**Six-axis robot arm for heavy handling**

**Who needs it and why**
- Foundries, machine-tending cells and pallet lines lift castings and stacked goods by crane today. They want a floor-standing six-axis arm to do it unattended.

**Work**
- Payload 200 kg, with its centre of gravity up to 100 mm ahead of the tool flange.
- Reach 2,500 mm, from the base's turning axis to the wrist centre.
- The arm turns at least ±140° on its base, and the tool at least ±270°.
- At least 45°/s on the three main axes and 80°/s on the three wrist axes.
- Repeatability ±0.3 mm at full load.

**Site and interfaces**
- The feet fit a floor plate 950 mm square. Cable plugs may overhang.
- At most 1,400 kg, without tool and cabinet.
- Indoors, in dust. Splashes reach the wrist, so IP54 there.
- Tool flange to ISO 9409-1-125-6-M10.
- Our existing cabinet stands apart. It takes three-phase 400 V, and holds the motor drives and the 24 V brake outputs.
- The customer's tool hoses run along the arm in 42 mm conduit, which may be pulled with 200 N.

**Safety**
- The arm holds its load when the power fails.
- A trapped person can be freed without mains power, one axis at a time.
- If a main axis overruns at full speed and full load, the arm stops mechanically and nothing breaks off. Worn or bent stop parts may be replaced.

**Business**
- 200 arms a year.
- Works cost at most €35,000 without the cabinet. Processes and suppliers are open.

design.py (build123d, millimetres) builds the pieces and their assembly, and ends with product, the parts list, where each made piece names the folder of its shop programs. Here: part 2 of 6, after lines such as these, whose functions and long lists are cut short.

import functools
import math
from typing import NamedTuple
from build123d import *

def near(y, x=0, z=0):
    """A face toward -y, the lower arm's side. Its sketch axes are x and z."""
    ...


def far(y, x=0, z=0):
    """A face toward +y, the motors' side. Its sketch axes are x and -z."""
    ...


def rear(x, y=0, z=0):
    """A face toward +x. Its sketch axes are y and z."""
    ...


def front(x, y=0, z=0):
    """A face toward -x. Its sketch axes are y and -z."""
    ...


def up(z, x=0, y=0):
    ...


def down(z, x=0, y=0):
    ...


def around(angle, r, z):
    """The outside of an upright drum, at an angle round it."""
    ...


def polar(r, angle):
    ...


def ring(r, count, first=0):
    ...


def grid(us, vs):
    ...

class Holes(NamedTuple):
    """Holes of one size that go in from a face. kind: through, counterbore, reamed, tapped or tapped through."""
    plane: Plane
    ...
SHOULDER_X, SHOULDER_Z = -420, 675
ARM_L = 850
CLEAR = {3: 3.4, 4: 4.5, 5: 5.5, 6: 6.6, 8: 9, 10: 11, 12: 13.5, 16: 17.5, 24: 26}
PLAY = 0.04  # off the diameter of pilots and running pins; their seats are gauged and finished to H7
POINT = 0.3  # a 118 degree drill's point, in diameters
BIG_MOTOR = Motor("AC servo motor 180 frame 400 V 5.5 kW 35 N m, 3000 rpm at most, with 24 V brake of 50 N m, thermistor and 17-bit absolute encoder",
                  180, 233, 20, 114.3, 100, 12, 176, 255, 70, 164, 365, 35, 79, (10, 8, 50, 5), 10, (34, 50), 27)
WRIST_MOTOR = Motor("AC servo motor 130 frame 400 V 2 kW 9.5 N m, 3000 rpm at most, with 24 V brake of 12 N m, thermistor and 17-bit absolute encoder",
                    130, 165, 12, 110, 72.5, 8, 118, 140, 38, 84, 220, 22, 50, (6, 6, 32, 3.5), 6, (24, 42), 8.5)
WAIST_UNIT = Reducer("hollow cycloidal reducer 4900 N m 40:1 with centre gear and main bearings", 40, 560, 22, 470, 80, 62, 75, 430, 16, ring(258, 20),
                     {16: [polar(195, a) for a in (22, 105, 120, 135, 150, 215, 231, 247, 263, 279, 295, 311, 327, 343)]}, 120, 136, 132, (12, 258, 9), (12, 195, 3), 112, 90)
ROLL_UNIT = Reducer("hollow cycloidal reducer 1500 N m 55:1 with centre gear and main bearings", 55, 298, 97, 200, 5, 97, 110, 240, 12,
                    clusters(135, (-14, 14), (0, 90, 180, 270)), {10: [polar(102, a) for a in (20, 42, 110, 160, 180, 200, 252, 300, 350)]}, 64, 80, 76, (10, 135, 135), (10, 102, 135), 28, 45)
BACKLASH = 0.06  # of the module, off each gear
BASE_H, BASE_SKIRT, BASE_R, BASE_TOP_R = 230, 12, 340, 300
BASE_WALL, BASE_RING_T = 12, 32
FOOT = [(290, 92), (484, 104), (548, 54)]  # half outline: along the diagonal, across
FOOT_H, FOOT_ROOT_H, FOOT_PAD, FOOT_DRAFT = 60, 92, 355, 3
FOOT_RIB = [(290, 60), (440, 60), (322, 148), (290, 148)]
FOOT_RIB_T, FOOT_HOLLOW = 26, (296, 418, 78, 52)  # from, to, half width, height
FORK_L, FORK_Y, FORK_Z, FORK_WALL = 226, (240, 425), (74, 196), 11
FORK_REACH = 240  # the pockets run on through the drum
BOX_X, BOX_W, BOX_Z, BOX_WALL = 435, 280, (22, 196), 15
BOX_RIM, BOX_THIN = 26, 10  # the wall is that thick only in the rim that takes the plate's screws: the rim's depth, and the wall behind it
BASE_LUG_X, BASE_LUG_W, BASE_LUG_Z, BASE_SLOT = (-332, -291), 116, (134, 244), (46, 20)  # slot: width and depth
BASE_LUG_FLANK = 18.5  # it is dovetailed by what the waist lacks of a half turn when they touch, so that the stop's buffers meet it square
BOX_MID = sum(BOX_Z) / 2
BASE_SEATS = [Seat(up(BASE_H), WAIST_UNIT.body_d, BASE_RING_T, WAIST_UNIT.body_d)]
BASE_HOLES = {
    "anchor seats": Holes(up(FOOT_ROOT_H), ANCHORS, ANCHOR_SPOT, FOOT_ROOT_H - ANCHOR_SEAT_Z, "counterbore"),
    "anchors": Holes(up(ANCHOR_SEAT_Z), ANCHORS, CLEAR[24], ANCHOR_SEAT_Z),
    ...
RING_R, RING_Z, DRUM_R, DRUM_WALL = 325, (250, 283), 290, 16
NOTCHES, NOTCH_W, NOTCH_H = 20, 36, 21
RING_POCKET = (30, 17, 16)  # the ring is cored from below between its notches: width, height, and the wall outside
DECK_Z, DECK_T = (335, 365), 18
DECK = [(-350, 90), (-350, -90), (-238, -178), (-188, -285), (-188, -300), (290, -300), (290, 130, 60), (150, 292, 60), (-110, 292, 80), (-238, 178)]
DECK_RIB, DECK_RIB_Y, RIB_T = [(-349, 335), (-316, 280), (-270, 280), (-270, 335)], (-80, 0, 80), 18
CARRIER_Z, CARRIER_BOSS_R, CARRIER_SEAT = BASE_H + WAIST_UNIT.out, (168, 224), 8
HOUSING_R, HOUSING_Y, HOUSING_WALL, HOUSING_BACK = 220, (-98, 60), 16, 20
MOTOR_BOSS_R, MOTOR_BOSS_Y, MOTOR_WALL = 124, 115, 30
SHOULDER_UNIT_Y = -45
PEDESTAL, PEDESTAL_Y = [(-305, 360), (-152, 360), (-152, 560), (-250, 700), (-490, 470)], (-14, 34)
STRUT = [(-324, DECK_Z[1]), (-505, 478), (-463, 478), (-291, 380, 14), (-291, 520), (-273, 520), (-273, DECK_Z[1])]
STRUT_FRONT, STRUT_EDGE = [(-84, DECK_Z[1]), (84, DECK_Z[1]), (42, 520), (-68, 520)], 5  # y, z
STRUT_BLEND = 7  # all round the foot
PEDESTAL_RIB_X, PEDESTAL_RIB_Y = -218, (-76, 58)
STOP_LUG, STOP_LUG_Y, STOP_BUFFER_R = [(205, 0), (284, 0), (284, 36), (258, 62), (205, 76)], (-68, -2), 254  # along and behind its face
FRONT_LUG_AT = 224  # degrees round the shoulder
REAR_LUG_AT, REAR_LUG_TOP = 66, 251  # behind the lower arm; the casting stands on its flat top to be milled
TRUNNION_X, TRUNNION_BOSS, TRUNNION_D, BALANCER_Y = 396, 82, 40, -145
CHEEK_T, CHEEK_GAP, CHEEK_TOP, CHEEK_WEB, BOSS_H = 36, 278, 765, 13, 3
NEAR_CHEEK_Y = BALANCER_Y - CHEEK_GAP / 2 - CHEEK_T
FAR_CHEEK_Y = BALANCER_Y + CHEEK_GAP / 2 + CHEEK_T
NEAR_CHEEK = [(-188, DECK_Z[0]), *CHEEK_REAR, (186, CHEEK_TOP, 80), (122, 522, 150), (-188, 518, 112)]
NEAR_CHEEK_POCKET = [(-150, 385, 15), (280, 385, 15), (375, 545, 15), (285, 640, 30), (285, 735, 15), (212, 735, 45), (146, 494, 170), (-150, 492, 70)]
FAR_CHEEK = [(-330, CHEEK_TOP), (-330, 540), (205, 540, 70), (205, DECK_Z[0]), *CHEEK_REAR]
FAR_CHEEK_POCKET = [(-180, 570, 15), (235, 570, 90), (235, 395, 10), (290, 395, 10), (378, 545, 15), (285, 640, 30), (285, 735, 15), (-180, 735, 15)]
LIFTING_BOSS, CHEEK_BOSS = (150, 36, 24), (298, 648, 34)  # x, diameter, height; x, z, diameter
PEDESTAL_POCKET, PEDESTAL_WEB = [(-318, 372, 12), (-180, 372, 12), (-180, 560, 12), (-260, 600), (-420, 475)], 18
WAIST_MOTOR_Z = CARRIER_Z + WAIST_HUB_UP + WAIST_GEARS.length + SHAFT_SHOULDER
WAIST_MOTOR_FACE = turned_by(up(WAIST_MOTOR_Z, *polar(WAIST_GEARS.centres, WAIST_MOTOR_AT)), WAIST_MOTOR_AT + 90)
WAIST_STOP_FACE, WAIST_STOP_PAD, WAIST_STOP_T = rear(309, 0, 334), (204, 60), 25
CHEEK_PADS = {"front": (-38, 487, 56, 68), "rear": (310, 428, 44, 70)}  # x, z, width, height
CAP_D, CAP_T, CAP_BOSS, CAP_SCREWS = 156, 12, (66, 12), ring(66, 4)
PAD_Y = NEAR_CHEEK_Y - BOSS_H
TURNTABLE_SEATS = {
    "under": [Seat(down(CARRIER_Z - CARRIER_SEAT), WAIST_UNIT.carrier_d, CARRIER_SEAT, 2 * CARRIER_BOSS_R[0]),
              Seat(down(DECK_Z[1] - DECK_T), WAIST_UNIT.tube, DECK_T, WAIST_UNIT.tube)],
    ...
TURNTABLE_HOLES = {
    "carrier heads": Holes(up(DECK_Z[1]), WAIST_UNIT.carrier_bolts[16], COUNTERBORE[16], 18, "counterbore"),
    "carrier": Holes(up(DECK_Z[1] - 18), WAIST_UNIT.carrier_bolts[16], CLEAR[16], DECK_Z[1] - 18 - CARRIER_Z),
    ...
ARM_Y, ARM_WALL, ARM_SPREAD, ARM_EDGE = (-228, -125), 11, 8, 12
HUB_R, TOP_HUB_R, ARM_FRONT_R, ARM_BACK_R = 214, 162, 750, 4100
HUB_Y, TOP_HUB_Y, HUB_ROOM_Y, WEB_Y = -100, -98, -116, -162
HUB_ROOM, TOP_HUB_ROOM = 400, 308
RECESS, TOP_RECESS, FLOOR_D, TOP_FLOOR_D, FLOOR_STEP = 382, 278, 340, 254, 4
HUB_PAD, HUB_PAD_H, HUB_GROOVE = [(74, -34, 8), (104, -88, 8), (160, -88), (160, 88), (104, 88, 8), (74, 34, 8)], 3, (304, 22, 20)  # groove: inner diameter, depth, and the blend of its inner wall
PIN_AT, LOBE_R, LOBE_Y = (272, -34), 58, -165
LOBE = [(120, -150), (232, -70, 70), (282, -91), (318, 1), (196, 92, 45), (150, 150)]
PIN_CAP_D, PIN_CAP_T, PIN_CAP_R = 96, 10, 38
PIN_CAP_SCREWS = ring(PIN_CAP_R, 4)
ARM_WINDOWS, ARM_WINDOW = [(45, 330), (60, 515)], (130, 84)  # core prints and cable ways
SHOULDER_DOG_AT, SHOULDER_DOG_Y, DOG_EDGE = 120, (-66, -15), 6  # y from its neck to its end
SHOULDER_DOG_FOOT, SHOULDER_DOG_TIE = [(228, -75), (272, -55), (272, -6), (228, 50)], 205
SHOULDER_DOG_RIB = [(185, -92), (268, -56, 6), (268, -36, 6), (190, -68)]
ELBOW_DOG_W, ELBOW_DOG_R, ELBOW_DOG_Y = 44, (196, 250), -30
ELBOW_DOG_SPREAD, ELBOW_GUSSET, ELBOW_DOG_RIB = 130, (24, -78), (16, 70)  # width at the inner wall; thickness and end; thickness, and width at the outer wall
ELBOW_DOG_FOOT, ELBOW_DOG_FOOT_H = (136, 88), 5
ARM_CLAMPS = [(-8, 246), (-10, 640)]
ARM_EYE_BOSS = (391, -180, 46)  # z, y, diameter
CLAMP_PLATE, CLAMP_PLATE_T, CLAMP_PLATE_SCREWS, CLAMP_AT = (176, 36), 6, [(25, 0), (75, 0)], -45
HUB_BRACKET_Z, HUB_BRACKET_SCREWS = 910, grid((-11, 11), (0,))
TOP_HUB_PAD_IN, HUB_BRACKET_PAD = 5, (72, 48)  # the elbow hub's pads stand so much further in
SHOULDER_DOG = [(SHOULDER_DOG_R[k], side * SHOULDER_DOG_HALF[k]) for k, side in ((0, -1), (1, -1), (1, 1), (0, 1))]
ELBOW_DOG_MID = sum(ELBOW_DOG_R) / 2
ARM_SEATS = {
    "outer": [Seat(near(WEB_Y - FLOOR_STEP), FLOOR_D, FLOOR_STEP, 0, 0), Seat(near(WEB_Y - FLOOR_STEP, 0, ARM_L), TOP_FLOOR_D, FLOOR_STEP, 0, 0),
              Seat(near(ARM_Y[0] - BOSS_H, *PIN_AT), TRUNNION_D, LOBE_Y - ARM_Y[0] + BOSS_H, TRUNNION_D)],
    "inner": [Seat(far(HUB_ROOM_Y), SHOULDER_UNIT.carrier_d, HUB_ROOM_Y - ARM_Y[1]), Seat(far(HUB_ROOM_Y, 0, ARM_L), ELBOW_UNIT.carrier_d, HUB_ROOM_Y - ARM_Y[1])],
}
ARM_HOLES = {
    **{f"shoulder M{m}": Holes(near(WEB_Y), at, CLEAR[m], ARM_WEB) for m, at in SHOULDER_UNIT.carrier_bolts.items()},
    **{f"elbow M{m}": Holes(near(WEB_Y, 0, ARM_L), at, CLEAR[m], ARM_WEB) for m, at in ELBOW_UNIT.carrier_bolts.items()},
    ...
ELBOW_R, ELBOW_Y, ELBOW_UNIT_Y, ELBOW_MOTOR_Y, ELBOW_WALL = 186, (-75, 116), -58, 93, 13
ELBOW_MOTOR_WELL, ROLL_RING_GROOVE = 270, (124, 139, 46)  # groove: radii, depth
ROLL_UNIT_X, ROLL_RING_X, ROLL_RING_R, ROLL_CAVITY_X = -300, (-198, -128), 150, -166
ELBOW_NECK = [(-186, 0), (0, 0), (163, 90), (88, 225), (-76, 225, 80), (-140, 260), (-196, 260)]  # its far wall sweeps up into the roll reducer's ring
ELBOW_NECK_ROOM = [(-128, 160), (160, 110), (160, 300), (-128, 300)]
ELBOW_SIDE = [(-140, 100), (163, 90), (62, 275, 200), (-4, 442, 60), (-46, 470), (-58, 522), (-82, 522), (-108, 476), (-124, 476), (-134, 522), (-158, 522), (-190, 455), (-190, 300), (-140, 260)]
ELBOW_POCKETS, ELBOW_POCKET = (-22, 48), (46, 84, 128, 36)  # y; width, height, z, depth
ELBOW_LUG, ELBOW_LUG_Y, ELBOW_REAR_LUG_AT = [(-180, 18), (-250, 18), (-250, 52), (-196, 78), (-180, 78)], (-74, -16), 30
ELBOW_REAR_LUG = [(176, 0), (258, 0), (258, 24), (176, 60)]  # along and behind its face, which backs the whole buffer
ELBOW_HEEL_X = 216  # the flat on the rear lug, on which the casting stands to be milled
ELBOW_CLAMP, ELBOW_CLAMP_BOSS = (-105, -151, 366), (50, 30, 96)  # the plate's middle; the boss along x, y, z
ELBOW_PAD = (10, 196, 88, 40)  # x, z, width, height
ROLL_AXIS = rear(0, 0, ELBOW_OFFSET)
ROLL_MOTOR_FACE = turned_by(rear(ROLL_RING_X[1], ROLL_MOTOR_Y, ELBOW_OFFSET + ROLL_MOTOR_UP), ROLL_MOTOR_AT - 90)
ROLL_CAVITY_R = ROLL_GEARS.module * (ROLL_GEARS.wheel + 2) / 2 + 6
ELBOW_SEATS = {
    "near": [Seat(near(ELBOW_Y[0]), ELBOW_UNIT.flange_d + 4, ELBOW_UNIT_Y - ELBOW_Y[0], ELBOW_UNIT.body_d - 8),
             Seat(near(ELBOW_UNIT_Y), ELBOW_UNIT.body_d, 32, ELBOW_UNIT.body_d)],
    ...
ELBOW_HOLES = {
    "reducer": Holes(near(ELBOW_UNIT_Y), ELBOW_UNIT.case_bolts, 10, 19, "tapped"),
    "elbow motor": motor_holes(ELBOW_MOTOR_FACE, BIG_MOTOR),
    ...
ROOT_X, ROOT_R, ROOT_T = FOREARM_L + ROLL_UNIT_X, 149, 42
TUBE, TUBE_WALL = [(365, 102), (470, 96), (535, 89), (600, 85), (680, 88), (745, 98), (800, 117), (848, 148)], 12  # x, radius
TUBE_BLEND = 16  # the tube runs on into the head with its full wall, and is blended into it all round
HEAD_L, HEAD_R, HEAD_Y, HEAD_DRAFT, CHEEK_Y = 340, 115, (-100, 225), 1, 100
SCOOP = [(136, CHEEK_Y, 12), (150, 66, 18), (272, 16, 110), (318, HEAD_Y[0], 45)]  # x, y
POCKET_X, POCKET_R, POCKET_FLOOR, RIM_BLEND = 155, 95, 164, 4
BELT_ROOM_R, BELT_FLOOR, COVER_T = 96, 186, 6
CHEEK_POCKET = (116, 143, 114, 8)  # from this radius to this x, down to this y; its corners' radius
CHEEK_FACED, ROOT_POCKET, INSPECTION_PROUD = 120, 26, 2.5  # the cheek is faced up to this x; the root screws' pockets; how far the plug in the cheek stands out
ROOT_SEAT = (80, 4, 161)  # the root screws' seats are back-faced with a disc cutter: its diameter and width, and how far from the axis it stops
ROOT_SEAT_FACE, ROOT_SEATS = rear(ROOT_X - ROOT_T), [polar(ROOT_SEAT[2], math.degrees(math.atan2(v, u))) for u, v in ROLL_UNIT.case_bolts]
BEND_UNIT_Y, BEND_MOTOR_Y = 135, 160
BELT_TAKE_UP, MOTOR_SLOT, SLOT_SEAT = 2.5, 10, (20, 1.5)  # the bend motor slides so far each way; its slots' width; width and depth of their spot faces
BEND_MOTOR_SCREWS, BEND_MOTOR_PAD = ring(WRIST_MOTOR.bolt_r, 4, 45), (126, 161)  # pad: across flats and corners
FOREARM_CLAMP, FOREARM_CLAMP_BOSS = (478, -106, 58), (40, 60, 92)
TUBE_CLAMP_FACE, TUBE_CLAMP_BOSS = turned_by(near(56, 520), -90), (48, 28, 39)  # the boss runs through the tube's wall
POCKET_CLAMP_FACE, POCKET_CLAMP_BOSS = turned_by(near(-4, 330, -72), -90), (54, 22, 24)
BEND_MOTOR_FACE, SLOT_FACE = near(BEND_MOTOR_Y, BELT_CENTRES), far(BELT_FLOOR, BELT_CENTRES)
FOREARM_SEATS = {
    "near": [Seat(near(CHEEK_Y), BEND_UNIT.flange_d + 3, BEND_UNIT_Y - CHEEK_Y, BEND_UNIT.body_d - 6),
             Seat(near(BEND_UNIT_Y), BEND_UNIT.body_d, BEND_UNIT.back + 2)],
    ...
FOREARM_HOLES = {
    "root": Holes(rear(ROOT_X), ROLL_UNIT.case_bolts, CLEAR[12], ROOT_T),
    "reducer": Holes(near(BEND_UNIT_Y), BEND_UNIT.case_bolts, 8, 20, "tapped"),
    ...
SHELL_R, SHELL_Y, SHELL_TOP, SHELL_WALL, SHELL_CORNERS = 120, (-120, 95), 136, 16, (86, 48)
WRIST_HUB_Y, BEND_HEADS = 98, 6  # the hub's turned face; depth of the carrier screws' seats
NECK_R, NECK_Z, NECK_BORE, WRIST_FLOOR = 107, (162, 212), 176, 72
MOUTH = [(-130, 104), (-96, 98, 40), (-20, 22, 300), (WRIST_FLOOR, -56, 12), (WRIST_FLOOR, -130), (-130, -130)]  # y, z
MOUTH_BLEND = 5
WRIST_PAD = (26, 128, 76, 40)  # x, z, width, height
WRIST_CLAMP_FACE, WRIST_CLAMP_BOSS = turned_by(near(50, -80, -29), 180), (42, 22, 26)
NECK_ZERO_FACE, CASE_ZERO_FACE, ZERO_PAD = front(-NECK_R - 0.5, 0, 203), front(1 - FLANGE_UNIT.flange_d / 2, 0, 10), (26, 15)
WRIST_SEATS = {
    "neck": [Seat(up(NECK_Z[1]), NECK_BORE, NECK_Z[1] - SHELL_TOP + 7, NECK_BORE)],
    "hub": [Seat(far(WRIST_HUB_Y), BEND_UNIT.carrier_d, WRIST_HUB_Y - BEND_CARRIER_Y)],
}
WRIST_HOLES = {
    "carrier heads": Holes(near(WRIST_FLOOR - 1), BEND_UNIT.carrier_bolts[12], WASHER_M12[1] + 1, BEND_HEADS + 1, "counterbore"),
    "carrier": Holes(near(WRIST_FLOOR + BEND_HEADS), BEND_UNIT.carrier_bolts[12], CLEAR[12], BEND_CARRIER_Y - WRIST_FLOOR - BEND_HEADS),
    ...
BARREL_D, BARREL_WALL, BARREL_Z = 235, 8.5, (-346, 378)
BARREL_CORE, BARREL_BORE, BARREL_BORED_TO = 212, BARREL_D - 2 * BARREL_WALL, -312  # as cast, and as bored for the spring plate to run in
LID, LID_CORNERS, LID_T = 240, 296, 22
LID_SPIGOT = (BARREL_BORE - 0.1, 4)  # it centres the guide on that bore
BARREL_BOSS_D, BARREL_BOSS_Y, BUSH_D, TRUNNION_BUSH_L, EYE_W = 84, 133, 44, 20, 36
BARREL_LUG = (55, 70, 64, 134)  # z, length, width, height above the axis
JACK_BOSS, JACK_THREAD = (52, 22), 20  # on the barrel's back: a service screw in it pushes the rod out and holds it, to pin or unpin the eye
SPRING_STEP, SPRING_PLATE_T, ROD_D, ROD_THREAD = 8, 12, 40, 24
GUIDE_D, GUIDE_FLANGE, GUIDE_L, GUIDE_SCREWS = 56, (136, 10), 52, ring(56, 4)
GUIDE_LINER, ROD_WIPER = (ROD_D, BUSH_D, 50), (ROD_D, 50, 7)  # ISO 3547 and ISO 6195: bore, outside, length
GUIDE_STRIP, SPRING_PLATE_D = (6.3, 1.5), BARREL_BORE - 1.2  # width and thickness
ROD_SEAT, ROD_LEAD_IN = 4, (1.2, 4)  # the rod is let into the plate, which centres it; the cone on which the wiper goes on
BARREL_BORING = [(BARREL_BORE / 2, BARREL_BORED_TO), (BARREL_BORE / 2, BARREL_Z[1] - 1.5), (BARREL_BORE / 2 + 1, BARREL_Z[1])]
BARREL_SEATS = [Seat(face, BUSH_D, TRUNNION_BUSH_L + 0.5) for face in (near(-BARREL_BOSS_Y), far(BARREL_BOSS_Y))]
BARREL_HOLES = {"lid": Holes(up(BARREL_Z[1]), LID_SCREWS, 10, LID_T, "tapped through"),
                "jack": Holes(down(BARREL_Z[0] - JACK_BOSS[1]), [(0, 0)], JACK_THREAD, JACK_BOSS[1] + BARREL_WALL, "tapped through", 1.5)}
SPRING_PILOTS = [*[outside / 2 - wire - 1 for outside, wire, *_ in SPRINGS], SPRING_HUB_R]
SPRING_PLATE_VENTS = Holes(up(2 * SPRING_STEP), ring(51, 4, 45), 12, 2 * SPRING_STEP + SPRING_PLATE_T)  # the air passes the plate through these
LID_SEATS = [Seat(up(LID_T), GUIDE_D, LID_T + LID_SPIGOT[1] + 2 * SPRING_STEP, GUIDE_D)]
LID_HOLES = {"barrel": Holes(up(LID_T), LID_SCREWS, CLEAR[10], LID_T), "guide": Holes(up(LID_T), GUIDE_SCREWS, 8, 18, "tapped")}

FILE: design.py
RING_COLLAR, GROMMET_COLLAR = (74, 3), (54, 6)  # of the inserts in the harness ring and the arm's grommets: diameter, height
LUG_T, LUG_REACH, LUG_H = 1, 11, 14  # an upright ring terminal: its barrel stands so far from the screw, and so high
BOARD, BOARD_T, BOARD_SCREWS, STANDOFF_H = (110, 96), 1.6, grid((-50, 50), (-43, 43)), 40
RELEASE_BUTTONS, BUTTON_HOLE, EARTH_SCREW = grid((-32, 0, 32), (-26, 26)), 16.2, (116, 0)
PANEL_PUSH_BUTTON_BARREL = 16  # barrel thread, major diameter
PANEL_PUSH_BUTTON_HEAD = 18  # head diameter
PANEL_PUSH_BUTTON_HEAD_H = 2  # head height
PANEL_PUSH_BUTTON_BUTTON = 12  # button diameter
PANEL_PUSH_BUTTON_RAISE = 0.3  # how far the button stands above the head
PANEL_PUSH_BUTTON_TRAVEL = 2.5  # button travel
PANEL_PUSH_BUTTON_THREAD_L = 15  # threaded length behind the panel's front
PANEL_PUSH_BUTTON_DEPTH = 26  # depth behind the panel's front, without the tabs
PANEL_PUSH_BUTTON_TABS = [[-4.0, 0], [0, 0], [4.0, 0]]  # tabs' places, x and y
PANEL_PUSH_BUTTON_TAB_L = 7  # tab length
PANEL_PUSH_BUTTON_NUT = 18  # nut across flats
PANEL_PUSH_BUTTON_PANEL = 2  # panel thickness for which the nut is drawn
PANEL_PUSH_BUTTON_RING = []  # diameter of the light ring, on lit sizes
BUTTON_HEADERS, RESCUE_HEADER, SMALL_HEADER_H = grid((-32, 0, 32), (-40, 40)), (-30, 0), 7
BOARD_NOTCH, BRAKE_HEADER, BATTERY_HEADER, HEADER_H = (20, 44), (46, 0), (46, 0), 11
CELL_X, CELL_Y, HOLDER_PEG = -2, 22, (2.6, 23.2, 6)  # AA holders; their pegs: diameter, along, across
TUBE_COLLAR, TUBE_T, TUBE_LEAD_IN = 4, {90: 5, 45: 3}, {90: (2.5, 7), 45: (1.8, 5)}  # lead-ins for the seals, ISO 6194: off the radius, and long


# ================================================================ shapes that recur
def outline(corners):
    """A closed sketch through (u, v) corners; a third number rounds that corner."""
    if sum(a[0] * b[1] - a[1] * b[0] for a, b in zip(corners, [*corners[1:], corners[0]])) < 0:
        corners = corners[::-1]
    with BuildSketch() as sketch:
        Polygon(*[c[:2] for c in corners], align=None)
        for u, v, radius in (c for c in corners if len(c) > 2):
            fillet(sketch.vertices().sort_by_distance((u, v, 0))[0], radius)
    return sketch.sketch


def disc(d, bore=0, at=((0, 0),)):
    with BuildSketch() as sketch:
        with Locations(*at):
            Circle(d / 2)
            if bore:
                Circle(bore / 2, mode=Mode.SUBTRACT)
    return sketch.sketch


def oblong(w, h, radius=0, at=((0, 0),)):
    with BuildSketch() as sketch:
        with Locations(*at):
            RectangleRounded(w, h, radius) if radius else Rectangle(w, h)
    return sketch.sketch


def stadium(length, r):
    """Round about the origin and about (length, 0)."""
    with BuildSketch() as sketch:
        with Locations((length / 2, 0)):
            SlotCenterToCenter(length, 2 * r)
    return sketch.sketch


def motor_slots(width):
    with BuildSketch() as sketch:
        with Locations(*BEND_MOTOR_SCREWS):
            SlotCenterToCenter(2 * BELT_TAKE_UP, width)
    return sketch.sketch


def cut_square(side, corners):
    """A square whose corners are turned off."""
    with BuildSketch() as sketch:
        Rectangle(side, side)
        Circle(corners / 2, mode=Mode.INTERSECT)
    return sketch.sketch


def slab(sketch, ys, edge=0):
    """A side outline (x, z) drawn out between two y, its edges rounded."""
    with BuildPart() as part:
        extrude(near(ys[1]) * sketch, amount=ys[1] - ys[0])
        if edge:
            fillet([e for f in part.faces().filter_by(Plane.XZ) for e in f.edges()], edge)
    return part.part


def block(plane, w, h, height, edge=0):
    """A boss that stands on a plane, all its edges rounded."""
    with BuildPart() as part:
        extrude(plane * oblong(w, h), amount=height)
        if edge:
            fillet(part.edges(), edge)
    return part.part


def lathed(profile, plane=Plane.XY):
    """A half section of (radius, z) corners, revolved about the plane's axis."""
    with BuildPart() as part:
        revolve(Plane.XZ * outline(profile), axis=Axis.Z)
    return part.part.moved(plane.location)


def broken(profile, size, *corners):
    """The profile with a chamfer of that size at each of the numbered corners."""
    result = []
    for k, here in enumerate(profile):
        if k not in corners:
            result.append(here)
            continue
        for other in (profile[k - 1], profile[(k + 1) % len(profile)]):
            share = size / math.dist(here[:2], other[:2])
            result.append((here[0] + (other[0] - here[0]) * share, here[1] + (other[1] - here[1]) * share))
    return result


def hole_cutters(*patterns):
    """The room that each hole takes. Threads are plain, at the major diameter."""
    cutters = []
    for h in patterns:
        r, profile = h.d / 2, [(0, 0), (h.d / 2, 0), (h.d / 2, -h.depth)]
        if "tapped" in h.kind:
            core = r - h.pitch / 2
            profile[2:] = [(r, -h.tapped), (core, -h.tapped), (core, -h.drilled), (0, -h.drilled - 2 * POINT * core)]
        elif h.kind == "reamed":
            profile += [(r - 0.1, -h.depth), (r - 0.1, -h.depth - 0.5), (0, -h.depth - 0.5 - POINT * (h.d - 0.2))]
        else:
            profile += [(0, -h.depth)]
        cutter = lathed(profile)
        cutters += [cutter.moved(h.plane.location * Pos(u, v)) for u, v in h.at]
    return cutters


def seat_cutters(seats, stock=0):
    """The room of each seat; with stock, the smaller room that the foundry leaves. Small bores are cast solid."""
    cutters = []
    for s in seats:
        r, through = s.d / 2 - stock, s.opening >= s.d
        floor = -s.depth if through else stock - s.depth
        if stock and s.d > 80:
            cutters.append(lathed([(0, stock + 1), (r, stock + 1), (r, floor), (0, floor)], s.plane))
        elif not stock:
            mouth = [(r + s.lead_in, 0), (r, -s.lead_in)] if s.lead_in else [(r, 0)]
            cutters.append(lathed([(0, 0), *mouth, (r, floor), (0, floor)], s.plane))
    return cutters


def machined(seats, holes, stock):
    """Cuts a casting's seats and holes into the part being built; with stock, only what is cored."""
    for cutter in seat_cutters([s for group in seats.values() for s in group] if isinstance(seats, dict) else seats, stock):
        add(cutter, mode=Mode.SUBTRACT)
    if not stock:
        add(hole_cutters(*[h for h in holes.values() if h.kind == "counterbore"]) or hole_cutters(*holes.values())[:1], mode=Mode.SUBTRACT)
        add(hole_cutters(*[h for h in holes.values() if h.kind != "counterbore"]), mode=Mode.SUBTRACT)


def gear_outline(module, teeth):
    """Involute teeth, 20 degrees; one tooth lies on +x."""
    pitch_r = module * teeth / 2
    base_r, root_r, tip_r = pitch_r * math.cos(math.radians(20)), pitch_r - 1.25 * module, pitch_r + module

    def half(r):
        involute = lambda a: math.tan(a) - a
        return math.degrees((math.pi / 2 - BACKLASH) * module / (2 * pitch_r) + involute(math.radians(20)) - involute(math.acos(min(1, base_r / r))))

    with BuildSketch() as sketch:
        with BuildLine():
            for k in range(teeth):
                a, radii = 360 * k / teeth, (root_r, pitch_r, tip_r)
                rising, falling = [polar(r, a - half(r)) for r in radii], [polar(r, a + half(r)) for r in radii[::-1]]
                ThreePointArc(*rising)
                Line(rising[-1], falling[0])
                ThreePointArc(*falling)
                Line(falling[-1], polar(root_r, a + 360 / teeth - half(root_r)))
        make_face()
    return sketch.sketch


# ================================================================ castings; stock is the machining allowance of the raw casting
def base_foot(stock):
    with BuildPart() as foot:
        plan = outline([*[(u, -v, 14) for u, v in FOOT], *[(u, v, 14) for u, v in FOOT[::-1]]])
        extrude(plan, amount=FOOT_ROOT_H, taper=FOOT_DRAFT)
        if stock:
            extrude(plan, amount=-stock)
        slope = [(FOOT[2][0] + 5, FOOT_H), (FOOT[1][0] - 50, FOOT_H + 6), (FOOT[0][0] - 5, FOOT_ROOT_H - 2), (FOOT[0][0] - 5, BASE_H), (FOOT[2][0] + 5, BASE_H)]
        add(slab(outline(slope), (-BASE_R, BASE_R)), mode=Mode.SUBTRACT)
        fillet([e for e in foot.edges() if e.bounding_box().min.Z > FOOT_H - 2 and e.length < 180 and abs(e.center().Y) + e.center().X > 330 and (abs(e.center().Y) > 20 or e.center().X > FOOT[2][0] - 16)], 6)
        with BuildPart(mode=Mode.ADD):
            extrude(up(FOOT_H - 10, FOOT_RIB[0][0] + 80) * oblong(160, FOOT_RIB_T + 4, 8), amount=BASE_H / 2, taper=2)
            add(slab(outline(FOOT_RIB), (-FOOT_RIB_T, FOOT_RIB_T)), mode=Mode.INTERSECT)
        extrude(up(BASE_SKIRT, FOOT_PAD / 2) * oblong(FOOT_PAD, BASE_R), amount=-BASE_H, mode=Mode.SUBTRACT)
    return foot.part


def base_lug():
    (face, back), (low, high), (slot, depth) = BASE_LUG_X, BASE_LUG_Z, BASE_SLOT
    half = BASE_LUG_W / 2
    waist = half - (back - face) * math.tan(math.radians(BASE_LUG_FLANK))
    with BuildPart() as lug:
        extrude(up(low) * outline([(face, -half), (back, -waist), (back, waist), (face, half)]), amount=high - low)
        fillet(lug.edges(), 3)
        extrude(front(face + depth, 0, (low + high) / 2 + 14) * oblong(slot, high - low, 5), amount=depth, mode=Mode.SUBTRACT)
    return lug.part


@functools.cache
def make_base(stock=0):
    start, end, half, high = FOOT_HOLLOW
    fork_mid, fork_w, fork_h = sum(FORK_Y) / 2, FORK_Y[1] - FORK_Y[0], FORK_Z[1] - FORK_Z[0]
    fork_axes = [rear(0, side * fork_mid, sum(FORK_Z) / 2) for side in (1, -1)]
    with BuildPart() as room:
        add(lathed([(0, 0), (BASE_R - BASE_WALL + 2, 0), (BASE_TOP_R - BASE_WALL + 6, BASE_H - BASE_RING_T, 12), (0, BASE_H - BASE_RING_T)]))
        for axis in fork_axes:  # the pockets' roofs are one with the ring
            extrude(axis.offset(-BASE_R) * oblong(fork_w, 2 * fork_h, 14, [(0, fork_h / 2)]), amount=2 * BASE_R, mode=Mode.SUBTRACT)
    with BuildPart() as base:
        # drum
        add(lathed([(0, BASE_SKIRT), (BASE_R, BASE_SKIRT, 4), (BASE_TOP_R + 1, BASE_H - 4, 3), (BASE_TOP_R - 12, BASE_H - 4), (BASE_TOP_R - 13, BASE_H + stock), (0, BASE_H + stock)]))
        # four ribbed feet
        foot = base_foot(stock)
        with PolarLocations(0, 4, 45):
            add(foot)
        # fork-lift pockets, connector box and the waist's stop lug
        for axis in fork_axes:
            extrude(axis.offset(-FORK_L / 2) * oblong(fork_w, fork_h, 8), amount=FORK_L)
        extrude(rear(BOX_X + stock, 0, BOX_MID) * oblong(BOX_W, BOX_Z[1] - BOX_Z[0], 8), amount=-BOX_W * 0.7)
        add(base_lug())
        # cored rooms
        add(room.part, mode=Mode.SUBTRACT)
        for axis in fork_axes:
            extrude(axis.offset(-FORK_REACH) * oblong(fork_w - 2 * FORK_WALL, fork_h - 2 * FORK_WALL, 10), amount=2 * FORK_REACH, mode=Mode.SUBTRACT)
        extrude(rear(BOX_X + stock, 0, BOX_MID) * oblong(BOX_W - 2 * BOX_WALL, BOX_Z[1] - BOX_Z[0] - 2 * BOX_WALL, 6), amount=-BOX_W * 0.65, mode=Mode.SUBTRACT)
        add(block(front(BOX_X - BOX_RIM, 0, BOX_MID), BOX_W - 2 * BOX_THIN, BOX_Z[1] - BOX_Z[0] - 2 * BOX_THIN, BOX_W * 0.55, 4), mode=Mode.SUBTRACT)
        hollow = block(up(-20), end - start, 2 * half, high + 20, 12)
        with PolarLocations((start + end) / 2, 4, 45):
            add(hollow, mode=Mode.SUBTRACT)
        machined(BASE_SEATS, BASE_HOLES, stock)
    return base.part

@functools.cache
def make_turntable(stock=0):
    axis = (SHOULDER_X, SHOULDER_Z)
    inside, roof = DRUM_R - DRUM_WALL, DECK_Z[1] - DECK_T
    flange_r, back = WAIST_UNIT.flange_d / 2 + 5, HOUSING_Y[1]
    near_cheek, far_cheek = (NEAR_CHEEK_Y, NEAR_CHEEK_Y + CHEEK_T), (FAR_CHEEK_Y - CHEEK_T, FAR_CHEEK_Y)
    with BuildPart() as strut:
        add(slab(outline(STRUT), (-DRUM_R, DRUM_R)))
        extrude(front(0) * outline([(y, -z) for y, z in STRUT_FRONT]), amount=-2 * SHOULDER_X, mode=Mode.INTERSECT)
        sides = strut.faces().sort_by(Axis.Y)
        fillet([e for side in (sides[0], sides[-1]) for e in side.edges() if e.bounding_box().size.Z > 1], STRUT_EDGE)
    with BuildPart() as deck:
        extrude(up(DECK_Z[0]) * outline(DECK), amount=DECK_Z[1] - DECK_Z[0])
        add(strut.part)
        fillet(deck.faces().filter_by_position(Axis.Z, DECK_Z[1] - 1, DECK_Z[1] + 1)[0].inner_wires().edges(), STRUT_BLEND)
    with BuildPart() as table:
        # waist ring and the ribs under the deck's nose
        add(lathed([(0, RING_Z[0]), (RING_R, RING_Z[0]), (RING_R, RING_Z[1], 5), (DRUM_R, RING_Z[1], 8), (DRUM_R, DECK_Z[0] + 5), (0, DECK_Z[0] + 5)]))
        for y in DECK_RIB_Y:
            add(slab(outline(DECK_RIB), (y - RIB_T / 2, y + RIB_T / 2), 3))
        # pedestal, deck with its strut, shoulder housing and its two stop lugs
        add(slab(outline(PEDESTAL), PEDESTAL_Y, 4))
        extrude(near(PEDESTAL_Y[0] + PEDESTAL_WEB) * outline(PEDESTAL_POCKET), amount=PEDESTAL_Y[0] - PEDESTAL_Y[1], mode=Mode.SUBTRACT)
        add(deck.part)
        top = SHOULDER_Z - math.sqrt((HOUSING_R - 12) ** 2 - (PEDESTAL_RIB_X - SHOULDER_X) ** 2)
        add(block(up(DECK_Z[1] - 10, PEDESTAL_RIB_X, sum(PEDESTAL_RIB_Y) / 2), RIB_T, PEDESTAL_RIB_Y[1] - PEDESTAL_RIB_Y[0], top - DECK_Z[1] + 14, 3))
        add(lathed([(0, HOUSING_Y[0] - stock), (HOUSING_R, HOUSING_Y[0] - stock), (HOUSING_R, back - 1, 8), (HOUSING_R - 9, back - 1), (HOUSING_R - 9, back + stock), (MOTOR_BOSS_R + 2, back + stock),
                    (MOTOR_BOSS_R + 2, back + 6 + stock), (MOTOR_BOSS_R, MOTOR_BOSS_Y + stock), (0, MOTOR_BOSS_Y + stock)], far(0, *axis)))
        rear_lug = Rot(0, 0, REAR_LUG_AT) * outline([(u, -v) for u, v in STOP_LUG]) & oblong(4 * HOUSING_R, 2 * REAR_LUG_TOP)
        for lug in (Rot(0, 0, FRONT_LUG_AT) * outline(STOP_LUG), rear_lug):
            add(slab(Pos(*axis) * lug, STOP_LUG_Y, 4))
        # the balancer's cheeks, pocketed where they aren't seen
        add(slab(outline(NEAR_CHEEK), near_cheek, 6))
        add(slab(outline(FAR_CHEEK), far_cheek, 5))
        extrude(near(near_cheek[0] + CHEEK_WEB) * outline(NEAR_CHEEK_POCKET), amount=-CHEEK_T, mode=Mode.SUBTRACT)
        extrude(near(far_cheek[0] + CHEEK_WEB) * outline(FAR_CHEEK_POCKET), amount=-CHEEK_T, mode=Mode.SUBTRACT)
        extrude(near(near_cheek[0] + 8, TRUNNION_X, SHOULDER_Z) * disc(2 * TRUNNION_BOSS - 4), amount=8 + BOSS_H + stock)
        extrude(far(far_cheek[1] - 8, TRUNNION_X, SHOULDER_Z) * disc(2 * TRUNNION_BOSS - 4), amount=8 + BOSS_H + stock)
        for x, z, w, h in CHEEK_PADS.values():
            extrude(near(near_cheek[0] + 8, x, z) * oblong(w, h, 4), amount=8 + BOSS_H + stock)
        add(lathed([(0, -8), (CHEEK_BOSS[2] / 2, -8), (CHEEK_BOSS[2] / 2, BOSS_H, 2), (0, BOSS_H)], near(near_cheek[0], *CHEEK_BOSS[:2])))
        extrude(up(CHEEK_TOP - 10, LIFTING_BOSS[0], sum(far_cheek) / 2) * disc(LIFTING_BOSS[1]), amount=LIFTING_BOSS[2] + 10)
        # waist motor's boss
        extrude(WAIST_MOTOR_FACE.offset(stock) * cut_square(BIG_MOTOR.flange, BIG_MOTOR.corners), amount=DECK_Z[1] - 5 - WAIST_MOTOR_Z - stock)
        # pad for the waist's stop, let into the ring
        extrude(WAIST_STOP_FACE * oblong(*WAIST_STOP_PAD, 4), amount=DRUM_R - 2 * DRUM_WALL - WAIST_STOP_FACE.origin.X)
        extrude(WAIST_STOP_FACE * oblong(WAIST_STOP_PAD[0] + 4, 2 * WAIST_STOP_PAD[1], 0, [(0, -WAIST_STOP_PAD[1] / 2)]), amount=WAIST_STOP_T, mode=Mode.SUBTRACT)
        # cored rooms: under the deck, round the gears, and behind the shoulder reducer
        add(lathed([(CARRIER_BOSS_R[1], RING_Z[0] - 1), (flange_r, RING_Z[0] - 1), (flange_r, RING_Z[0] + 7), (inside, RING_Z[0] + 7), (inside, roof, 8), (CARRIER_BOSS_R[1], roof, 8)]), mode=Mode.SUBTRACT)
        extrude(up(RING_Z[0] - 1) * disc(2 * CARRIER_BOSS_R[1] + 30), amount=CARRIER_Z - CARRIER_SEAT - RING_Z[0] + 1, mode=Mode.SUBTRACT)
        extrude(up(roof) * disc(2 * CARRIER_BOSS_R[0]), amount=RING_Z[0] - roof, mode=Mode.SUBTRACT)
        extrude(WAIST_MOTOR_FACE.offset(-MOTOR_WALL) * disc(72), amount=RING_Z[0] - WAIST_MOTOR_Z + MOTOR_WALL, mode=Mode.SUBTRACT)
        with Locations((0, 0, RING_Z[0])):
            with PolarLocations(DRUM_R + 10, NOTCHES):
                Box(64, NOTCH_W, 2 * NOTCH_H, mode=Mode.SUBTRACT)
        pocket_w, pocket_h, pocket_wall = RING_POCKET
        for angle in (360 * (k + 0.5) / NOTCHES for k in range(NOTCHES)):
            outside = WAIST_STOP_FACE.origin.X if polar(RING_R, angle)[0] > WAIST_STOP_FACE.origin.X else RING_R  # the ring is flat behind the stop
            add(block(around(angle, inside - 10, RING_Z[0]), pocket_w, 2 * pocket_h, outside - pocket_wall - inside + 10, 5), mode=Mode.SUBTRACT)
        behind, wall, neck = SHOULDER_UNIT_Y + TURNTABLE_SEATS["near"][1].depth, back - HOUSING_BACK, MOTOR_BOSS_R - HOUSING_WALL
        add(lathed([(0, behind), (HOUSING_R - HOUSING_WALL, behind, 10), (HOUSING_R - HOUSING_WALL, wall, 10), (neck + 3, wall, 10), (neck, MOTOR_BOSS_Y - MOTOR_WALL, 10),
                    (0, MOTOR_BOSS_Y - MOTOR_WALL)], far(0, *axis)), mode=Mode.SUBTRACT)
        machined(TURNTABLE_SEATS, TURNTABLE_HOLES, stock)
    return table.part


def arm_outline(grow):
    """Two hubs joined by a hollow arc in front and a flatter one behind, all grown by the same amount."""
    def joining(radius, side):
        low, high = radius + HUB_R, radius + TOP_HUB_R
        z = (ARM_L ** 2 + low ** 2 - high ** 2) / (2 * ARM_L)
        centre = Vector(side * math.sqrt(low ** 2 - z ** 2), z)
        ends = [hub + (centre - hub).normalized() * (r + grow) for hub, r in ((Vector(0, 0), HUB_R), (Vector(0, ARM_L), TOP_HUB_R))]
        return ends[0], centre + ((ends[0] + ends[1]) / 2 - centre).normalized() * (radius - grow), ends[1]

    ahead, behind = joining(ARM_FRONT_R, -1), joining(ARM_BACK_R, 1)
    with BuildSketch() as sketch:
        with BuildLine():
            ThreePointArc(*behind)
            ThreePointArc(behind[2], (0, ARM_L + TOP_HUB_R + grow), ahead[2])
            ThreePointArc(*ahead[::-1])
            ThreePointArc(ahead[0], (0, -HUB_R - grow), behind[0])
        make_face()
    return sketch.sketch


@functools.cache
def make_lower_arm(stock=0):
    outer, inner = ARM_Y
    hubs = [(0, HUB_R, HUB_Y, HUB_ROOM, RECESS), (ARM_L, TOP_HUB_R, TOP_HUB_Y, TOP_HUB_ROOM, TOP_RECESS)]
    tie = [(SHOULDER_DOG_TIE, v) for _, v in (SHOULDER_DOG_FOOT[-1], SHOULDER_DOG_FOOT[0])]
    shoulder_dog, dog_foot, dog_root = (Rot(0, 0, SHOULDER_DOG_AT) * outline([(*c, DOG_EDGE) for c in corners]) for corners in (SHOULDER_DOG, SHOULDER_DOG_FOOT, SHOULDER_DOG_FOOT + tie))
    elbow_dog = oblong(ELBOW_DOG_W, ELBOW_DOG_R[1] - ELBOW_DOG_R[0], 4, [(0, ARM_L - ELBOW_DOG_MID)])
    (gusset_t, gusset_y), (rib_t, rib_w) = ELBOW_GUSSET, ELBOW_DOG_RIB
    gussets, elbow_rib = (outline([(-ELBOW_DOG_SPREAD / 2, inner), (ELBOW_DOG_SPREAD / 2, inner), (w / 2, y), (-w / 2, y)]) for w, y in ((ELBOW_DOG_W, gusset_y), (rib_w, outer)))
    with BuildPart() as room:  # solid under the hubs, and ribbed under both dogs
        loft([near(inner - ARM_WALL) * arm_outline(ARM_SPREAD - 1 - ARM_WALL), near(outer + ARM_WALL) * arm_outline(1 - ARM_WALL)])
        for z, r, *_ in hubs:
            extrude(near(0, 0, z) * disc(2 * r), amount=-outer, mode=Mode.SUBTRACT)
        extrude(near(0) * Rot(0, 0, SHOULDER_DOG_AT) * outline(SHOULDER_DOG_RIB), amount=-outer, mode=Mode.SUBTRACT)
        extrude(up(ARM_L - ELBOW_DOG_MID) * elbow_rib, amount=rib_t / 2, both=True, mode=Mode.SUBTRACT)
    with BuildPart() as lobe:
        with BuildSketch(near(LOBE_Y)):
            add(outline(LOBE))
            with Locations(PIN_AT):
                Circle(LOBE_R)
        extrude(amount=LOBE_Y - outer - 1)
    with BuildPart() as arm:
        # drafted box section with a rounded outer edge
        loft([near(inner) * arm_outline(ARM_SPREAD), near(outer) * arm_outline(0)])
        fillet(arm.faces().sort_by(Axis.Y)[0].edges(), ARM_EDGE)
        for z, r, y, *_ in hubs:
            top = (r + ARM_SPREAD - 1, y - inner, 2) if z else (r + ARM_SPREAD - 1, y - inner + stock)  # the shoulder hub's rim is faced
            add(lathed([(0, 0), (r + ARM_SPREAD - 0.3, 0), top, (0, top[1])], far(inner, 0, z)))
        # the balancer's lobe, pads and stop dogs
        add(lobe.part)
        extrude(near(outer + 8, *PIN_AT) * disc(PIN_CAP_D + 2), amount=8 + BOSS_H + stock)
        for x, z in ARM_CLAMPS:
            extrude(near(outer + 4, x + 20, z) * oblong(CLAMP_PLATE[0] - 40, CLAMP_PLATE[1] + 6, 5), amount=4 + BOSS_H + stock)
        add(lathed([(0, -20), (ARM_EYE_BOSS[2] / 2 + 4, -20), (ARM_EYE_BOSS[2] / 2, 0, 3), (0, 0)], ARM_HOLES["lifting eye"].plane))
        add(slab(dog_root, (inner - 5, HUB_Y - 1)))
        loft([near(HUB_Y - 1) * dog_foot, near(SHOULDER_DOG_Y[0]) * shoulder_dog])
        add(slab(shoulder_dog, SHOULDER_DOG_Y))
        add(slab(elbow_dog, (inner - 5, ELBOW_DOG_Y)))
        extrude(far(inner, 0, ARM_L - ELBOW_DOG_R[0]) * oblong(*ELBOW_DOG_FOOT, DOG_EDGE), amount=ELBOW_DOG_FOOT_H)
        extrude(up(ARM_L - ELBOW_DOG_MID) * gussets, amount=gusset_t / 2, both=True)
        # hollow, its two windows, and the recesses of both hubs
        add(room.part, mode=Mode.SUBTRACT)
        for x, z in ARM_WINDOWS:
            extrude(near(inner + 1, x, z) * oblong(ARM_WINDOW[1], ARM_WINDOW[0], 36), amount=ARM_WALL + 2, mode=Mode.SUBTRACT)
        for z, r, y, clear, recess in hubs:
            deep = WEB_Y - FLOOR_STEP - outer
            add(lathed([(0, 5), (recess / 2 + 4, 5), (recess / 2 + 4, 0.5), (recess / 2, -3), (recess / 2 - 4, -deep, 6), (0, -deep)], near(outer, 0, z)), mode=Mode.SUBTRACT)
            add(lathed([(0, 5), (clear / 2 + 1.2, 5), (clear / 2, HUB_ROOM_Y - y, 2), (0, HUB_ROOM_Y - y)], far(y, 0, z)), mode=Mode.SUBTRACT)
        # three pads and a middle boss stand proud in each hub; behind the shoulder's a groove saves weight
        for z, r, further_in in ((0, FLOOR_D / 2 + 6, 0), (ARM_L, TOP_FLOOR_D / 2 + 1, TOP_HUB_PAD_IN)):
            with BuildSketch(near(WEB_Y + HUB_PAD_H, 0, z)):
                Circle(r)
                Circle(13, mode=Mode.SUBTRACT)
                with PolarLocations(0, 3, 30):
                    add(Pos(-further_in, 0) * outline(HUB_PAD), mode=Mode.SUBTRACT)
                if z:
                    add(oblong(*HUB_BRACKET_PAD, 4, [(0, HUB_BRACKET_Z - z + 2)]), mode=Mode.SUBTRACT)
            extrude(amount=HUB_PAD_H + FLOOR_STEP + 1, mode=Mode.SUBTRACT)
        (bore, depth, blend), edge = HUB_GROOVE, HUB_ROOM / 2 - 3
        add(lathed([(bore / 2, 1), (bore / 2 + 2, -depth, blend), (edge - 2, -depth, 6), (edge, 1)], far(HUB_ROOM_Y)), mode=Mode.SUBTRACT)
        machined(ARM_SEATS, ARM_HOLES, stock)
    return arm.part


@functools.cache
def make_elbow_housing(stock=0):
    near_y, far_y = ELBOW_Y
    ring_face, ring_t = ROLL_AXIS.offset(ROLL_RING_X[0] - stock), ROLL_RING_X[1] - ROLL_RING_X[0]
    width, height, pocket_z, pocket_depth = ELBOW_POCKET
    with BuildPart() as neck:
        add(slab(outline(ELBOW_NECK), (near_y + 0.5, far_y - 6), 5))
        extrude(near(far_y - 6 - ELBOW_WALL) * outline(ELBOW_NECK_ROOM), amount=far_y - 6 - near_y - 2 * ELBOW_WALL, mode=Mode.SUBTRACT)
    with BuildPart() as housing:
        # hub, neck and the side plate with its two top lugs
        add(lathed([(0, 0), (ELBOW_R, 0, 2), (ELBOW_R, far_y - near_y, 14), (0, far_y - near_y)], far(near_y)))
        add(neck.part)
        add(slab(outline(ELBOW_SIDE), (near_y + 0.5, near_y + ELBOW_WALL + 5), 3))
        # ring for the roll reducer, with the boss of its motor and the arm for a clamp
        add(lathed([(0, 0), (ROLL_RING_R, 0), (ROLL_RING_R, ring_t + stock, 6), (0, ring_t + stock)], ring_face))
        extrude(ROLL_MOTOR_FACE.offset(stock) * cut_square(WRIST_MOTOR.flange + 2, WRIST_MOTOR.corners + 8), amount=-ring_t + 12 - stock)
        x, y, z = ELBOW_CLAMP
        extrude(near(y - stock, x - 12, z - 50) * oblong(ELBOW_CLAMP_BOSS[0] + 16, ELBOW_CLAMP_BOSS[2], 5), amount=-ELBOW_CLAMP_BOSS[1] - stock)
        x, z, w, h = ELBOW_PAD
        extrude(far(far_y + BOSS_H + stock, x, z) * oblong(w, h, 5), amount=-22 - stock)
        # stop lugs
        add(slab(outline(ELBOW_LUG), ELBOW_LUG_Y, 4))
        add(slab(Rot(0, 0, ELBOW_REAR_LUG_AT) * outline(ELBOW_REAR_LUG) & oblong(2 * ELBOW_HEEL_X, 2 * ELBOW_R), ELBOW_LUG_Y, 4))
        # pockets in front, the motor's well, and the cored rooms of both gear trains
        for y in ELBOW_POCKETS:
            extrude(front(-ELBOW_R + pocket_depth - 8, y, pocket_z + 8) * oblong(width, height, 4), amount=60, mode=Mode.SUBTRACT)
        add(lathed([(0, 1), (ELBOW_MOTOR_WELL / 2 + 10, 1), (ELBOW_MOTOR_WELL / 2 + 6, ELBOW_MOTOR_Y - far_y - 3), (ELBOW_MOTOR_WELL / 2 - 8, ELBOW_MOTOR_Y - far_y - 3),
                    (ELBOW_MOTOR_WELL / 2 - 8, ELBOW_MOTOR_Y - far_y + stock), (0, ELBOW_MOTOR_Y - far_y + stock)], far(far_y)), mode=Mode.SUBTRACT)
        pilot, deep = ELBOW_SEATS["near"][1], ELBOW_MOTOR_Y - MOTOR_WALL - ELBOW_UNIT_Y
        inside, behind = ELBOW_R - ELBOW_WALL, far_y - ELBOW_WALL - ELBOW_UNIT_Y
        add(lathed([(0, pilot.depth), (inside, pilot.depth, 8), (inside, behind, 6), (inside - 16, behind, 6), (inside - 18, deep + 14, 6), (inside - 40, deep + 14, 4), (inside - 42, deep, 4), (0, deep)],
                   far(ELBOW_UNIT_Y)), mode=Mode.SUBTRACT)
        inner, outer, depth = ROLL_RING_GROOVE
        add(lathed([(inner, -1), (outer, -1), (outer - 1, depth + stock, 5), (inner + 1, depth + stock, 5)], ring_face), mode=Mode.SUBTRACT)
        extrude(ROLL_AXIS.offset(ROLL_CAVITY_X) * disc(2 * ROLL_CAVITY_R), amount=-ring_t, mode=Mode.SUBTRACT)
        machined(ELBOW_SEATS, ELBOW_HOLES, stock)
    return housing.part


def forearm_tube(wall, end):
    """The flared tube, or with a wall its bore, from the head to the x given."""
    rows = [(r - wall * (1 + max(0, x - 745) / 60), x) for x, r in TUBE]
    with BuildPart() as tube:
        with BuildSketch(Plane.XZ):
            with BuildLine():
                Spline(*(rows[:-2] + [(90, 830)] if wall else rows))
                last = (90, 830) if wall else rows[-1]
                Polyline(last, (90 if wall else ROOT_R, end), (0, end), (0, rows[0][1]), rows[0])
            make_face()
        revolve(axis=Axis.Z)
    return tube.part.moved(rear(0).location)


@functools.cache
def make_forearm(stock=0):
    lean = math.tan(math.radians(HEAD_DRAFT))
    near_y, far_y = HEAD_Y
    with BuildPart() as head:
        # drafted both ways from the tube's middle plane, blended into the tube, then scooped out for the wrist
        loft([near(y) * stadium(HEAD_L, HEAD_R - abs(y) * lean) for y in (far_y + stock, 0, near_y - 2 * TUBE_BLEND)], ruled=True)
        add(forearm_tube(0, ROOT_X + stock))
        fillet(head.edges(Select.NEW), TUBE_BLEND)
        scoop = [(-2 * HEAD_R, CHEEK_Y), *SCOOP, (2 * HEAD_L, near_y), (2 * HEAD_L, 2 * near_y), (-2 * HEAD_R, 2 * near_y)]
        extrude(up(-2 * HEAD_R) * outline(scoop), amount=4 * HEAD_R, mode=Mode.SUBTRACT)
        fillet(head.edges(Select.NEW), RIM_BLEND)
    with BuildPart() as forearm:
        add(head.part)
        if stock:
            extrude(near(CHEEK_Y) * (stadium(HEAD_L, HEAD_R - CHEEK_Y * lean - RIM_BLEND - 0.2) & oblong(2 * CHEEK_FACED, 2 * CHEEK_FACED)), amount=stock)
        x, y, z = FOREARM_CLAMP
        extrude(near(y - stock, x, z - 50) * oblong(FOREARM_CLAMP_BOSS[0], FOREARM_CLAMP_BOSS[2], 6), amount=-FOREARM_CLAMP_BOSS[1] - stock, taper=-2)
        # bore, motor pocket with its pad, belt room, and the pockets of the root screws
        add(forearm_tube(TUBE_WALL, ROOT_X + stock + 1), mode=Mode.SUBTRACT)
        pocket = [(POCKET_X, -POCKET_R, 14), (HEAD_L + POCKET_R, -POCKET_R, POCKET_R - 1), (HEAD_L + POCKET_R, POCKET_R, POCKET_R - 1), (POCKET_X, POCKET_R, 14)]
        extrude(near(POCKET_FLOOR) * outline(pocket), amount=POCKET_FLOOR - near_y + 5, mode=Mode.SUBTRACT)
        extrude(BEND_MOTOR_FACE.offset(stock) * cut_square(*BEND_MOTOR_PAD), amount=-10 - stock)
        extrude(near(BELT_FLOOR) * stadium(HEAD_L, BELT_ROOM_R), amount=BELT_FLOOR - far_y - stock - 1, mode=Mode.SUBTRACT)
        ring_r, wall_x, floor_y, corner_r = CHEEK_POCKET
        with BuildSketch(near(BELT_FLOOR + 1)) as cheek_pocket:
            add(outline([(60, 1 - BELT_ROOM_R), (wall_x, 1 - BELT_ROOM_R), (wall_x, BELT_ROOM_R - 1), (60, BELT_ROOM_R - 1)]))
            Circle(ring_r, mode=Mode.SUBTRACT)
            fillet(cheek_pocket.vertices(), corner_r)
        extrude(amount=BELT_FLOOR + 1 - floor_y, mode=Mode.SUBTRACT)
        extrude(ROOT_SEAT_FACE.offset(-stock) * disc(ROOT_POCKET, 0, ROLL_UNIT.case_bolts), amount=stock - 60, mode=Mode.SUBTRACT)
        # bosses of the two cable clamps
        for face, (w, h, deep) in ((TUBE_CLAMP_FACE, TUBE_CLAMP_BOSS), (POCKET_CLAMP_FACE, POCKET_CLAMP_BOSS)):
            extrude(face * oblong(w, h, 4), amount=-deep)
        machined(FOREARM_SEATS, FOREARM_HOLES, stock)
        if not stock:  # the root screws' seats, and the slots in which the motor is drawn back to tension the belt
            extrude(ROOT_SEAT_FACE * disc(ROOT_SEAT[0], 0, ROOT_SEATS), amount=-ROOT_SEAT[1], mode=Mode.SUBTRACT)
            extrude(SLOT_FACE * motor_slots(MOTOR_SLOT), amount=BEND_MOTOR_Y - BELT_FLOOR, mode=Mode.SUBTRACT)
            extrude(SLOT_FACE * motor_slots(SLOT_SEAT[0]), amount=-SLOT_SEAT[1], mode=Mode.SUBTRACT)
    return forearm.part


def shell_section(wall):
    near_r, far_r = (r - wall for r in SHELL_CORNERS)
    x, y0, y1 = SHELL_R - wall, SHELL_Y[0] + wall, WRIST_FLOOR if wall else SHELL_Y[1]
    return outline([(-x, y0, near_r), (x, y0, near_r), (x, y1, far_r), (-x, y1, far_r)])


@functools.cache
def make_wrist_body(stock=0):
    mouth = rear(-2 * SHELL_R) * outline(MOUTH)
    with BuildPart() as room:
        extrude(up(-SHELL_R - 5) * shell_section(SHELL_WALL), amount=SHELL_R + 5 + SHELL_TOP - 4)
    with BuildPart() as body:
        # a rounded shell with a round heel and a slanted mouth, blended into the neck
        extrude(up(-SHELL_R) * shell_section(0), amount=SHELL_R + SHELL_TOP)
        with BuildSketch(near(2 * SHELL_R)):
            Circle(SHELL_R - 0.5)
            Rectangle(2 * SHELL_R + 2, 2 * SHELL_TOP, align=(Align.CENTER, Align.MIN))
        extrude(amount=4 * SHELL_R, mode=Mode.INTERSECT)
        fillet(body.faces().sort_by(Axis.Z)[-1].edges(), 10)
        extrude(mouth, amount=4 * SHELL_R, mode=Mode.SUBTRACT)
        fillet([e for e in body.edges(Select.NEW) if e.center().Z > 1], MOUTH_BLEND)
        add(lathed([(0, SHELL_TOP - 14), (NECK_R, SHELL_TOP - 14), (NECK_R + 11, SHELL_TOP - 4), (NECK_R + 11, SHELL_TOP + 3, 8), (NECK_R, NECK_Z[0] - 6, 20), (NECK_R - 0.5, NECK_Z[1] + stock), (0, NECK_Z[1] + stock)]))
        extrude(near(WRIST_HUB_Y + stock) * disc(2 * HEAD_R - 2), amount=WRIST_HUB_Y + stock - WRIST_FLOOR)
        extrude(NECK_ZERO_FACE * oblong(*ZERO_PAD, 2), amount=-6)
        x, z, w, h = WRIST_PAD
        extrude(near(SHELL_Y[0] - BOSS_H - stock, x, z) * oblong(w, h, 4), amount=-24 - stock)
        # the motor's room
        add(room.part, mode=Mode.SUBTRACT)
        extrude(mouth, amount=4 * SHELL_R, mode=Mode.SUBTRACT)
        extrude(WRIST_CLAMP_FACE * oblong(*WRIST_CLAMP_BOSS[:2], 4), amount=-WRIST_CLAMP_BOSS[2])
        machined(WRIST_SEATS, WRIST_HOLES, stock)
    return body.part

@functools.cache
def make_balancer_barrel(stock=0):
    r, (back, mouth) = BARREL_D / 2, BARREL_Z
    z, length, width, height = BARREL_LUG
    with BuildPart() as barrel:
        add(lathed([(0, back - 3), (r, back, 8), (r, mouth - 4), (0, mouth - 4)]))
        add(lathed([(0, 0), (JACK_BOSS[0] / 2 + 4, 0), (JACK_BOSS[0] / 2, JACK_BOSS[1], 3), (0, JACK_BOSS[1])], down(back)))
        extrude(up(mouth - LID_T) * cut_square(LID, LID_CORNERS), amount=LID_T + stock)
        for seat in BARREL_SEATS:
            add(lathed([(0, stock), (BARREL_BOSS_D / 2, stock), (BARREL_BOSS_D / 2 + 3, -36), (0, -36)], seat.plane))
        # pad for a lifting eye, with a groove along it
        add(block(rear(r - 12, 0, -z), width, length, height - r + 12, 3))
        extrude(rear(height - 9, 0, -z) * oblong(width / 2, 2 * length), amount=20, mode=Mode.SUBTRACT)
        # cored with stock, and bored from the mouth as far as the spring plate goes
        cored = BARREL_CORE / 2
        add(lathed([(0, back + BARREL_WALL), (cored, back + BARREL_WALL, 8), (cored, mouth + stock + 1), (0, mouth + stock + 1)]), mode=Mode.SUBTRACT)
        if not stock:
            add(lathed([(0, BARREL_BORED_TO), *BARREL_BORING, (0, mouth)]), mode=Mode.SUBTRACT)
        machined(BARREL_SEATS, BARREL_HOLES, stock)
    return barrel.part


def spring_steps(stock=0):
    """A drafted pilot for each spring, and the hub, from z = 0 up."""
    corners = [corner for k, r in enumerate(SPRING_PILOTS) for corner in ((r, k * SPRING_STEP), (r, k * SPRING_STEP + 3), (r - 0.5, (k + 1) * SPRING_STEP + stock * (k == 2), 1.5))]
    return lathed([(0, 0), *corners[:-1], corners[-1][:2], (0, corners[-1][1])])


def make_balancer_lid(stock=0):
    spigot, deep = LID_SPIGOT
    with BuildPart() as lid:
        extrude(down(LID_T) * cut_square(LID, LID_CORNERS), amount=LID_T + stock, taper=1.5)
        extrude(down(0) * disc(spigot + 2 * stock), amount=deep + stock, taper=3 if stock else 0)
        add(spring_steps().moved(down(-deep).location))
        extrude(up(-deep - 3 * SPRING_STEP) * disc(GUIDE_D + 8), amount=SPRING_STEP, taper=5, mode=Mode.SUBTRACT)
        if stock:
            extrude(up(LID_T) * disc(GUIDE_FLANGE[0] + 6), amount=stock, taper=10)
            extrude(up(-deep - 2 * SPRING_STEP) * disc(GUIDE_D - 4), amount=deep + 2 * SPRING_STEP + LID_T + stock, taper=2, mode=Mode.SUBTRACT)
        machined(LID_SEATS, LID_HOLES, stock)
    return lid.part


STRIP_BED, STRIP_Z = BARREL_BORE - 2 * GUIDE_STRIP[1] - 0.08, [(side * GUIDE_STRIP[0] - SPRING_PLATE_T) / 2 for side in (-1, 1)]
SPRING_PLATE_BORE = [(ROD_D / 2 + 0.5, 3 * SPRING_STEP), (ROD_D / 2, 3 * SPRING_STEP - 0.5), *[(r, 3 * SPRING_STEP - ROD_SEAT) for r in (ROD_D / 2, (ROD_THREAD + 1) / 2)], ((ROD_THREAD + 1) / 2, -SPRING_PLATE_T)]


def make_spring_plate(stock=0):
    back, rim_face = -SPRING_PLATE_T, disc(SPRING_PLATE_D + 2 * stock)
    with BuildPart() as plate:
        extrude(up(back) * rim_face, amount=SPRING_PLATE_T, taper=2 if stock else 0)
        add(spring_steps(stock))
        if stock:
            extrude(down(back) * rim_face, amount=stock, taper=10)
        else:  # the strip's groove, the rod's seat and the vents
            extrude(up(STRIP_Z[0]) * disc(BARREL_BORE, STRIP_BED), amount=GUIDE_STRIP[0], mode=Mode.SUBTRACT)
            add(lathed([(0, 3 * SPRING_STEP), *SPRING_PLATE_BORE, (0, back)]), mode=Mode.SUBTRACT)
            add(hole_cutters(SPRING_PLATE_VENTS), mode=Mode.SUBTRACT)
    return plate.part


# ================================================================ turned and hobbed pieces; each profile is a half section of (radius, z)
def make_turned(profile, *holes):
    with BuildPart() as piece:
        revolve(Plane.XZ * outline(profile), axis=Axis.Z)
        for pattern in holes:
            add(hole_cutters(pattern), mode=Mode.SUBTRACT)
    return piece.part


# The pins end 0.3 short of the barrel's bush seats, and so keep the barrel centred.
TRUNNION_PIN_L = BALANCER_Y - BARREL_BOSS_Y + TRUNNION_BUSH_L + 0.2 - PAD_Y
TRUNNION_PIN = broken([(0, -TRUNNION_PIN_L), ((TRUNNION_D - PLAY) / 2, -TRUNNION_PIN_L), ((TRUNNION_D - PLAY) / 2, 0), (CAP_D / 2, 0), (CAP_D / 2, CAP_T), (CAP_BOSS[0] / 2, CAP_T),
                       (CAP_BOSS[0] / 2, CAP_T + CAP_BOSS[1]), (0, CAP_T + CAP_BOSS[1])], 1, 1, 4, 6)
TRUNNION_PIN_HOLES = [Holes(up(CAP_T), CAP_SCREWS, CLEAR[10], CAP_T), Holes(up(CAP_T), ring(66, 4, 45), 8, CAP_T, "tapped through")]  # the M8 are for jacking it out
CIRCLIP_T, CIRCLIP_GROOVE, CIRCLIP_SLOT = 1.75, 37.5, 1.85  # DIN 471, 40
CIRCLIP_Z = ARM_Y[0] - BOSS_H - BALANCER_Y - EYE_W / 2 - 0.5  # the groove's near flank
EYE_PIN_L, PIN_R = CIRCLIP_SLOT + 5 - CIRCLIP_Z, (TRUNNION_D - PLAY) / 2
EYE_PIN_GROOVE = [(PIN_R, CIRCLIP_Z - CIRCLIP_SLOT), (CIRCLIP_GROOVE / 2, CIRCLIP_Z - CIRCLIP_SLOT), (CIRCLIP_GROOVE / 2, CIRCLIP_Z), (PIN_R, CIRCLIP_Z)]
EYE_PIN = broken([(0, -EYE_PIN_L), (PIN_R, -EYE_PIN_L), *EYE_PIN_GROOVE, (PIN_R, 0), (PIN_CAP_D / 2, 0), (PIN_CAP_D / 2, PIN_CAP_T), (0, PIN_CAP_T)], 1, 1, 8)
EYE_PIN_HOLES = [Holes(up(PIN_CAP_T), PIN_CAP_SCREWS, CLEAR[8], PIN_CAP_T), Holes(up(PIN_CAP_T), [(0, 0)], 8, 14, "tapped"),
                 Holes(up(PIN_CAP_T), ring(PIN_CAP_R, 4, 45), 8, PIN_CAP_T, "tapped through")]  # the M8 are for drawing and jacking it out
GUIDE_WAY, WIPER_Z, LINER_Z = ROD_D + 1, GUIDE_FLANGE[1] - ROD_WIPER[2], GUIDE_LINER[2] + 1 - GUIDE_L  # a collar of that bore parts the wiper's seat from the liner's
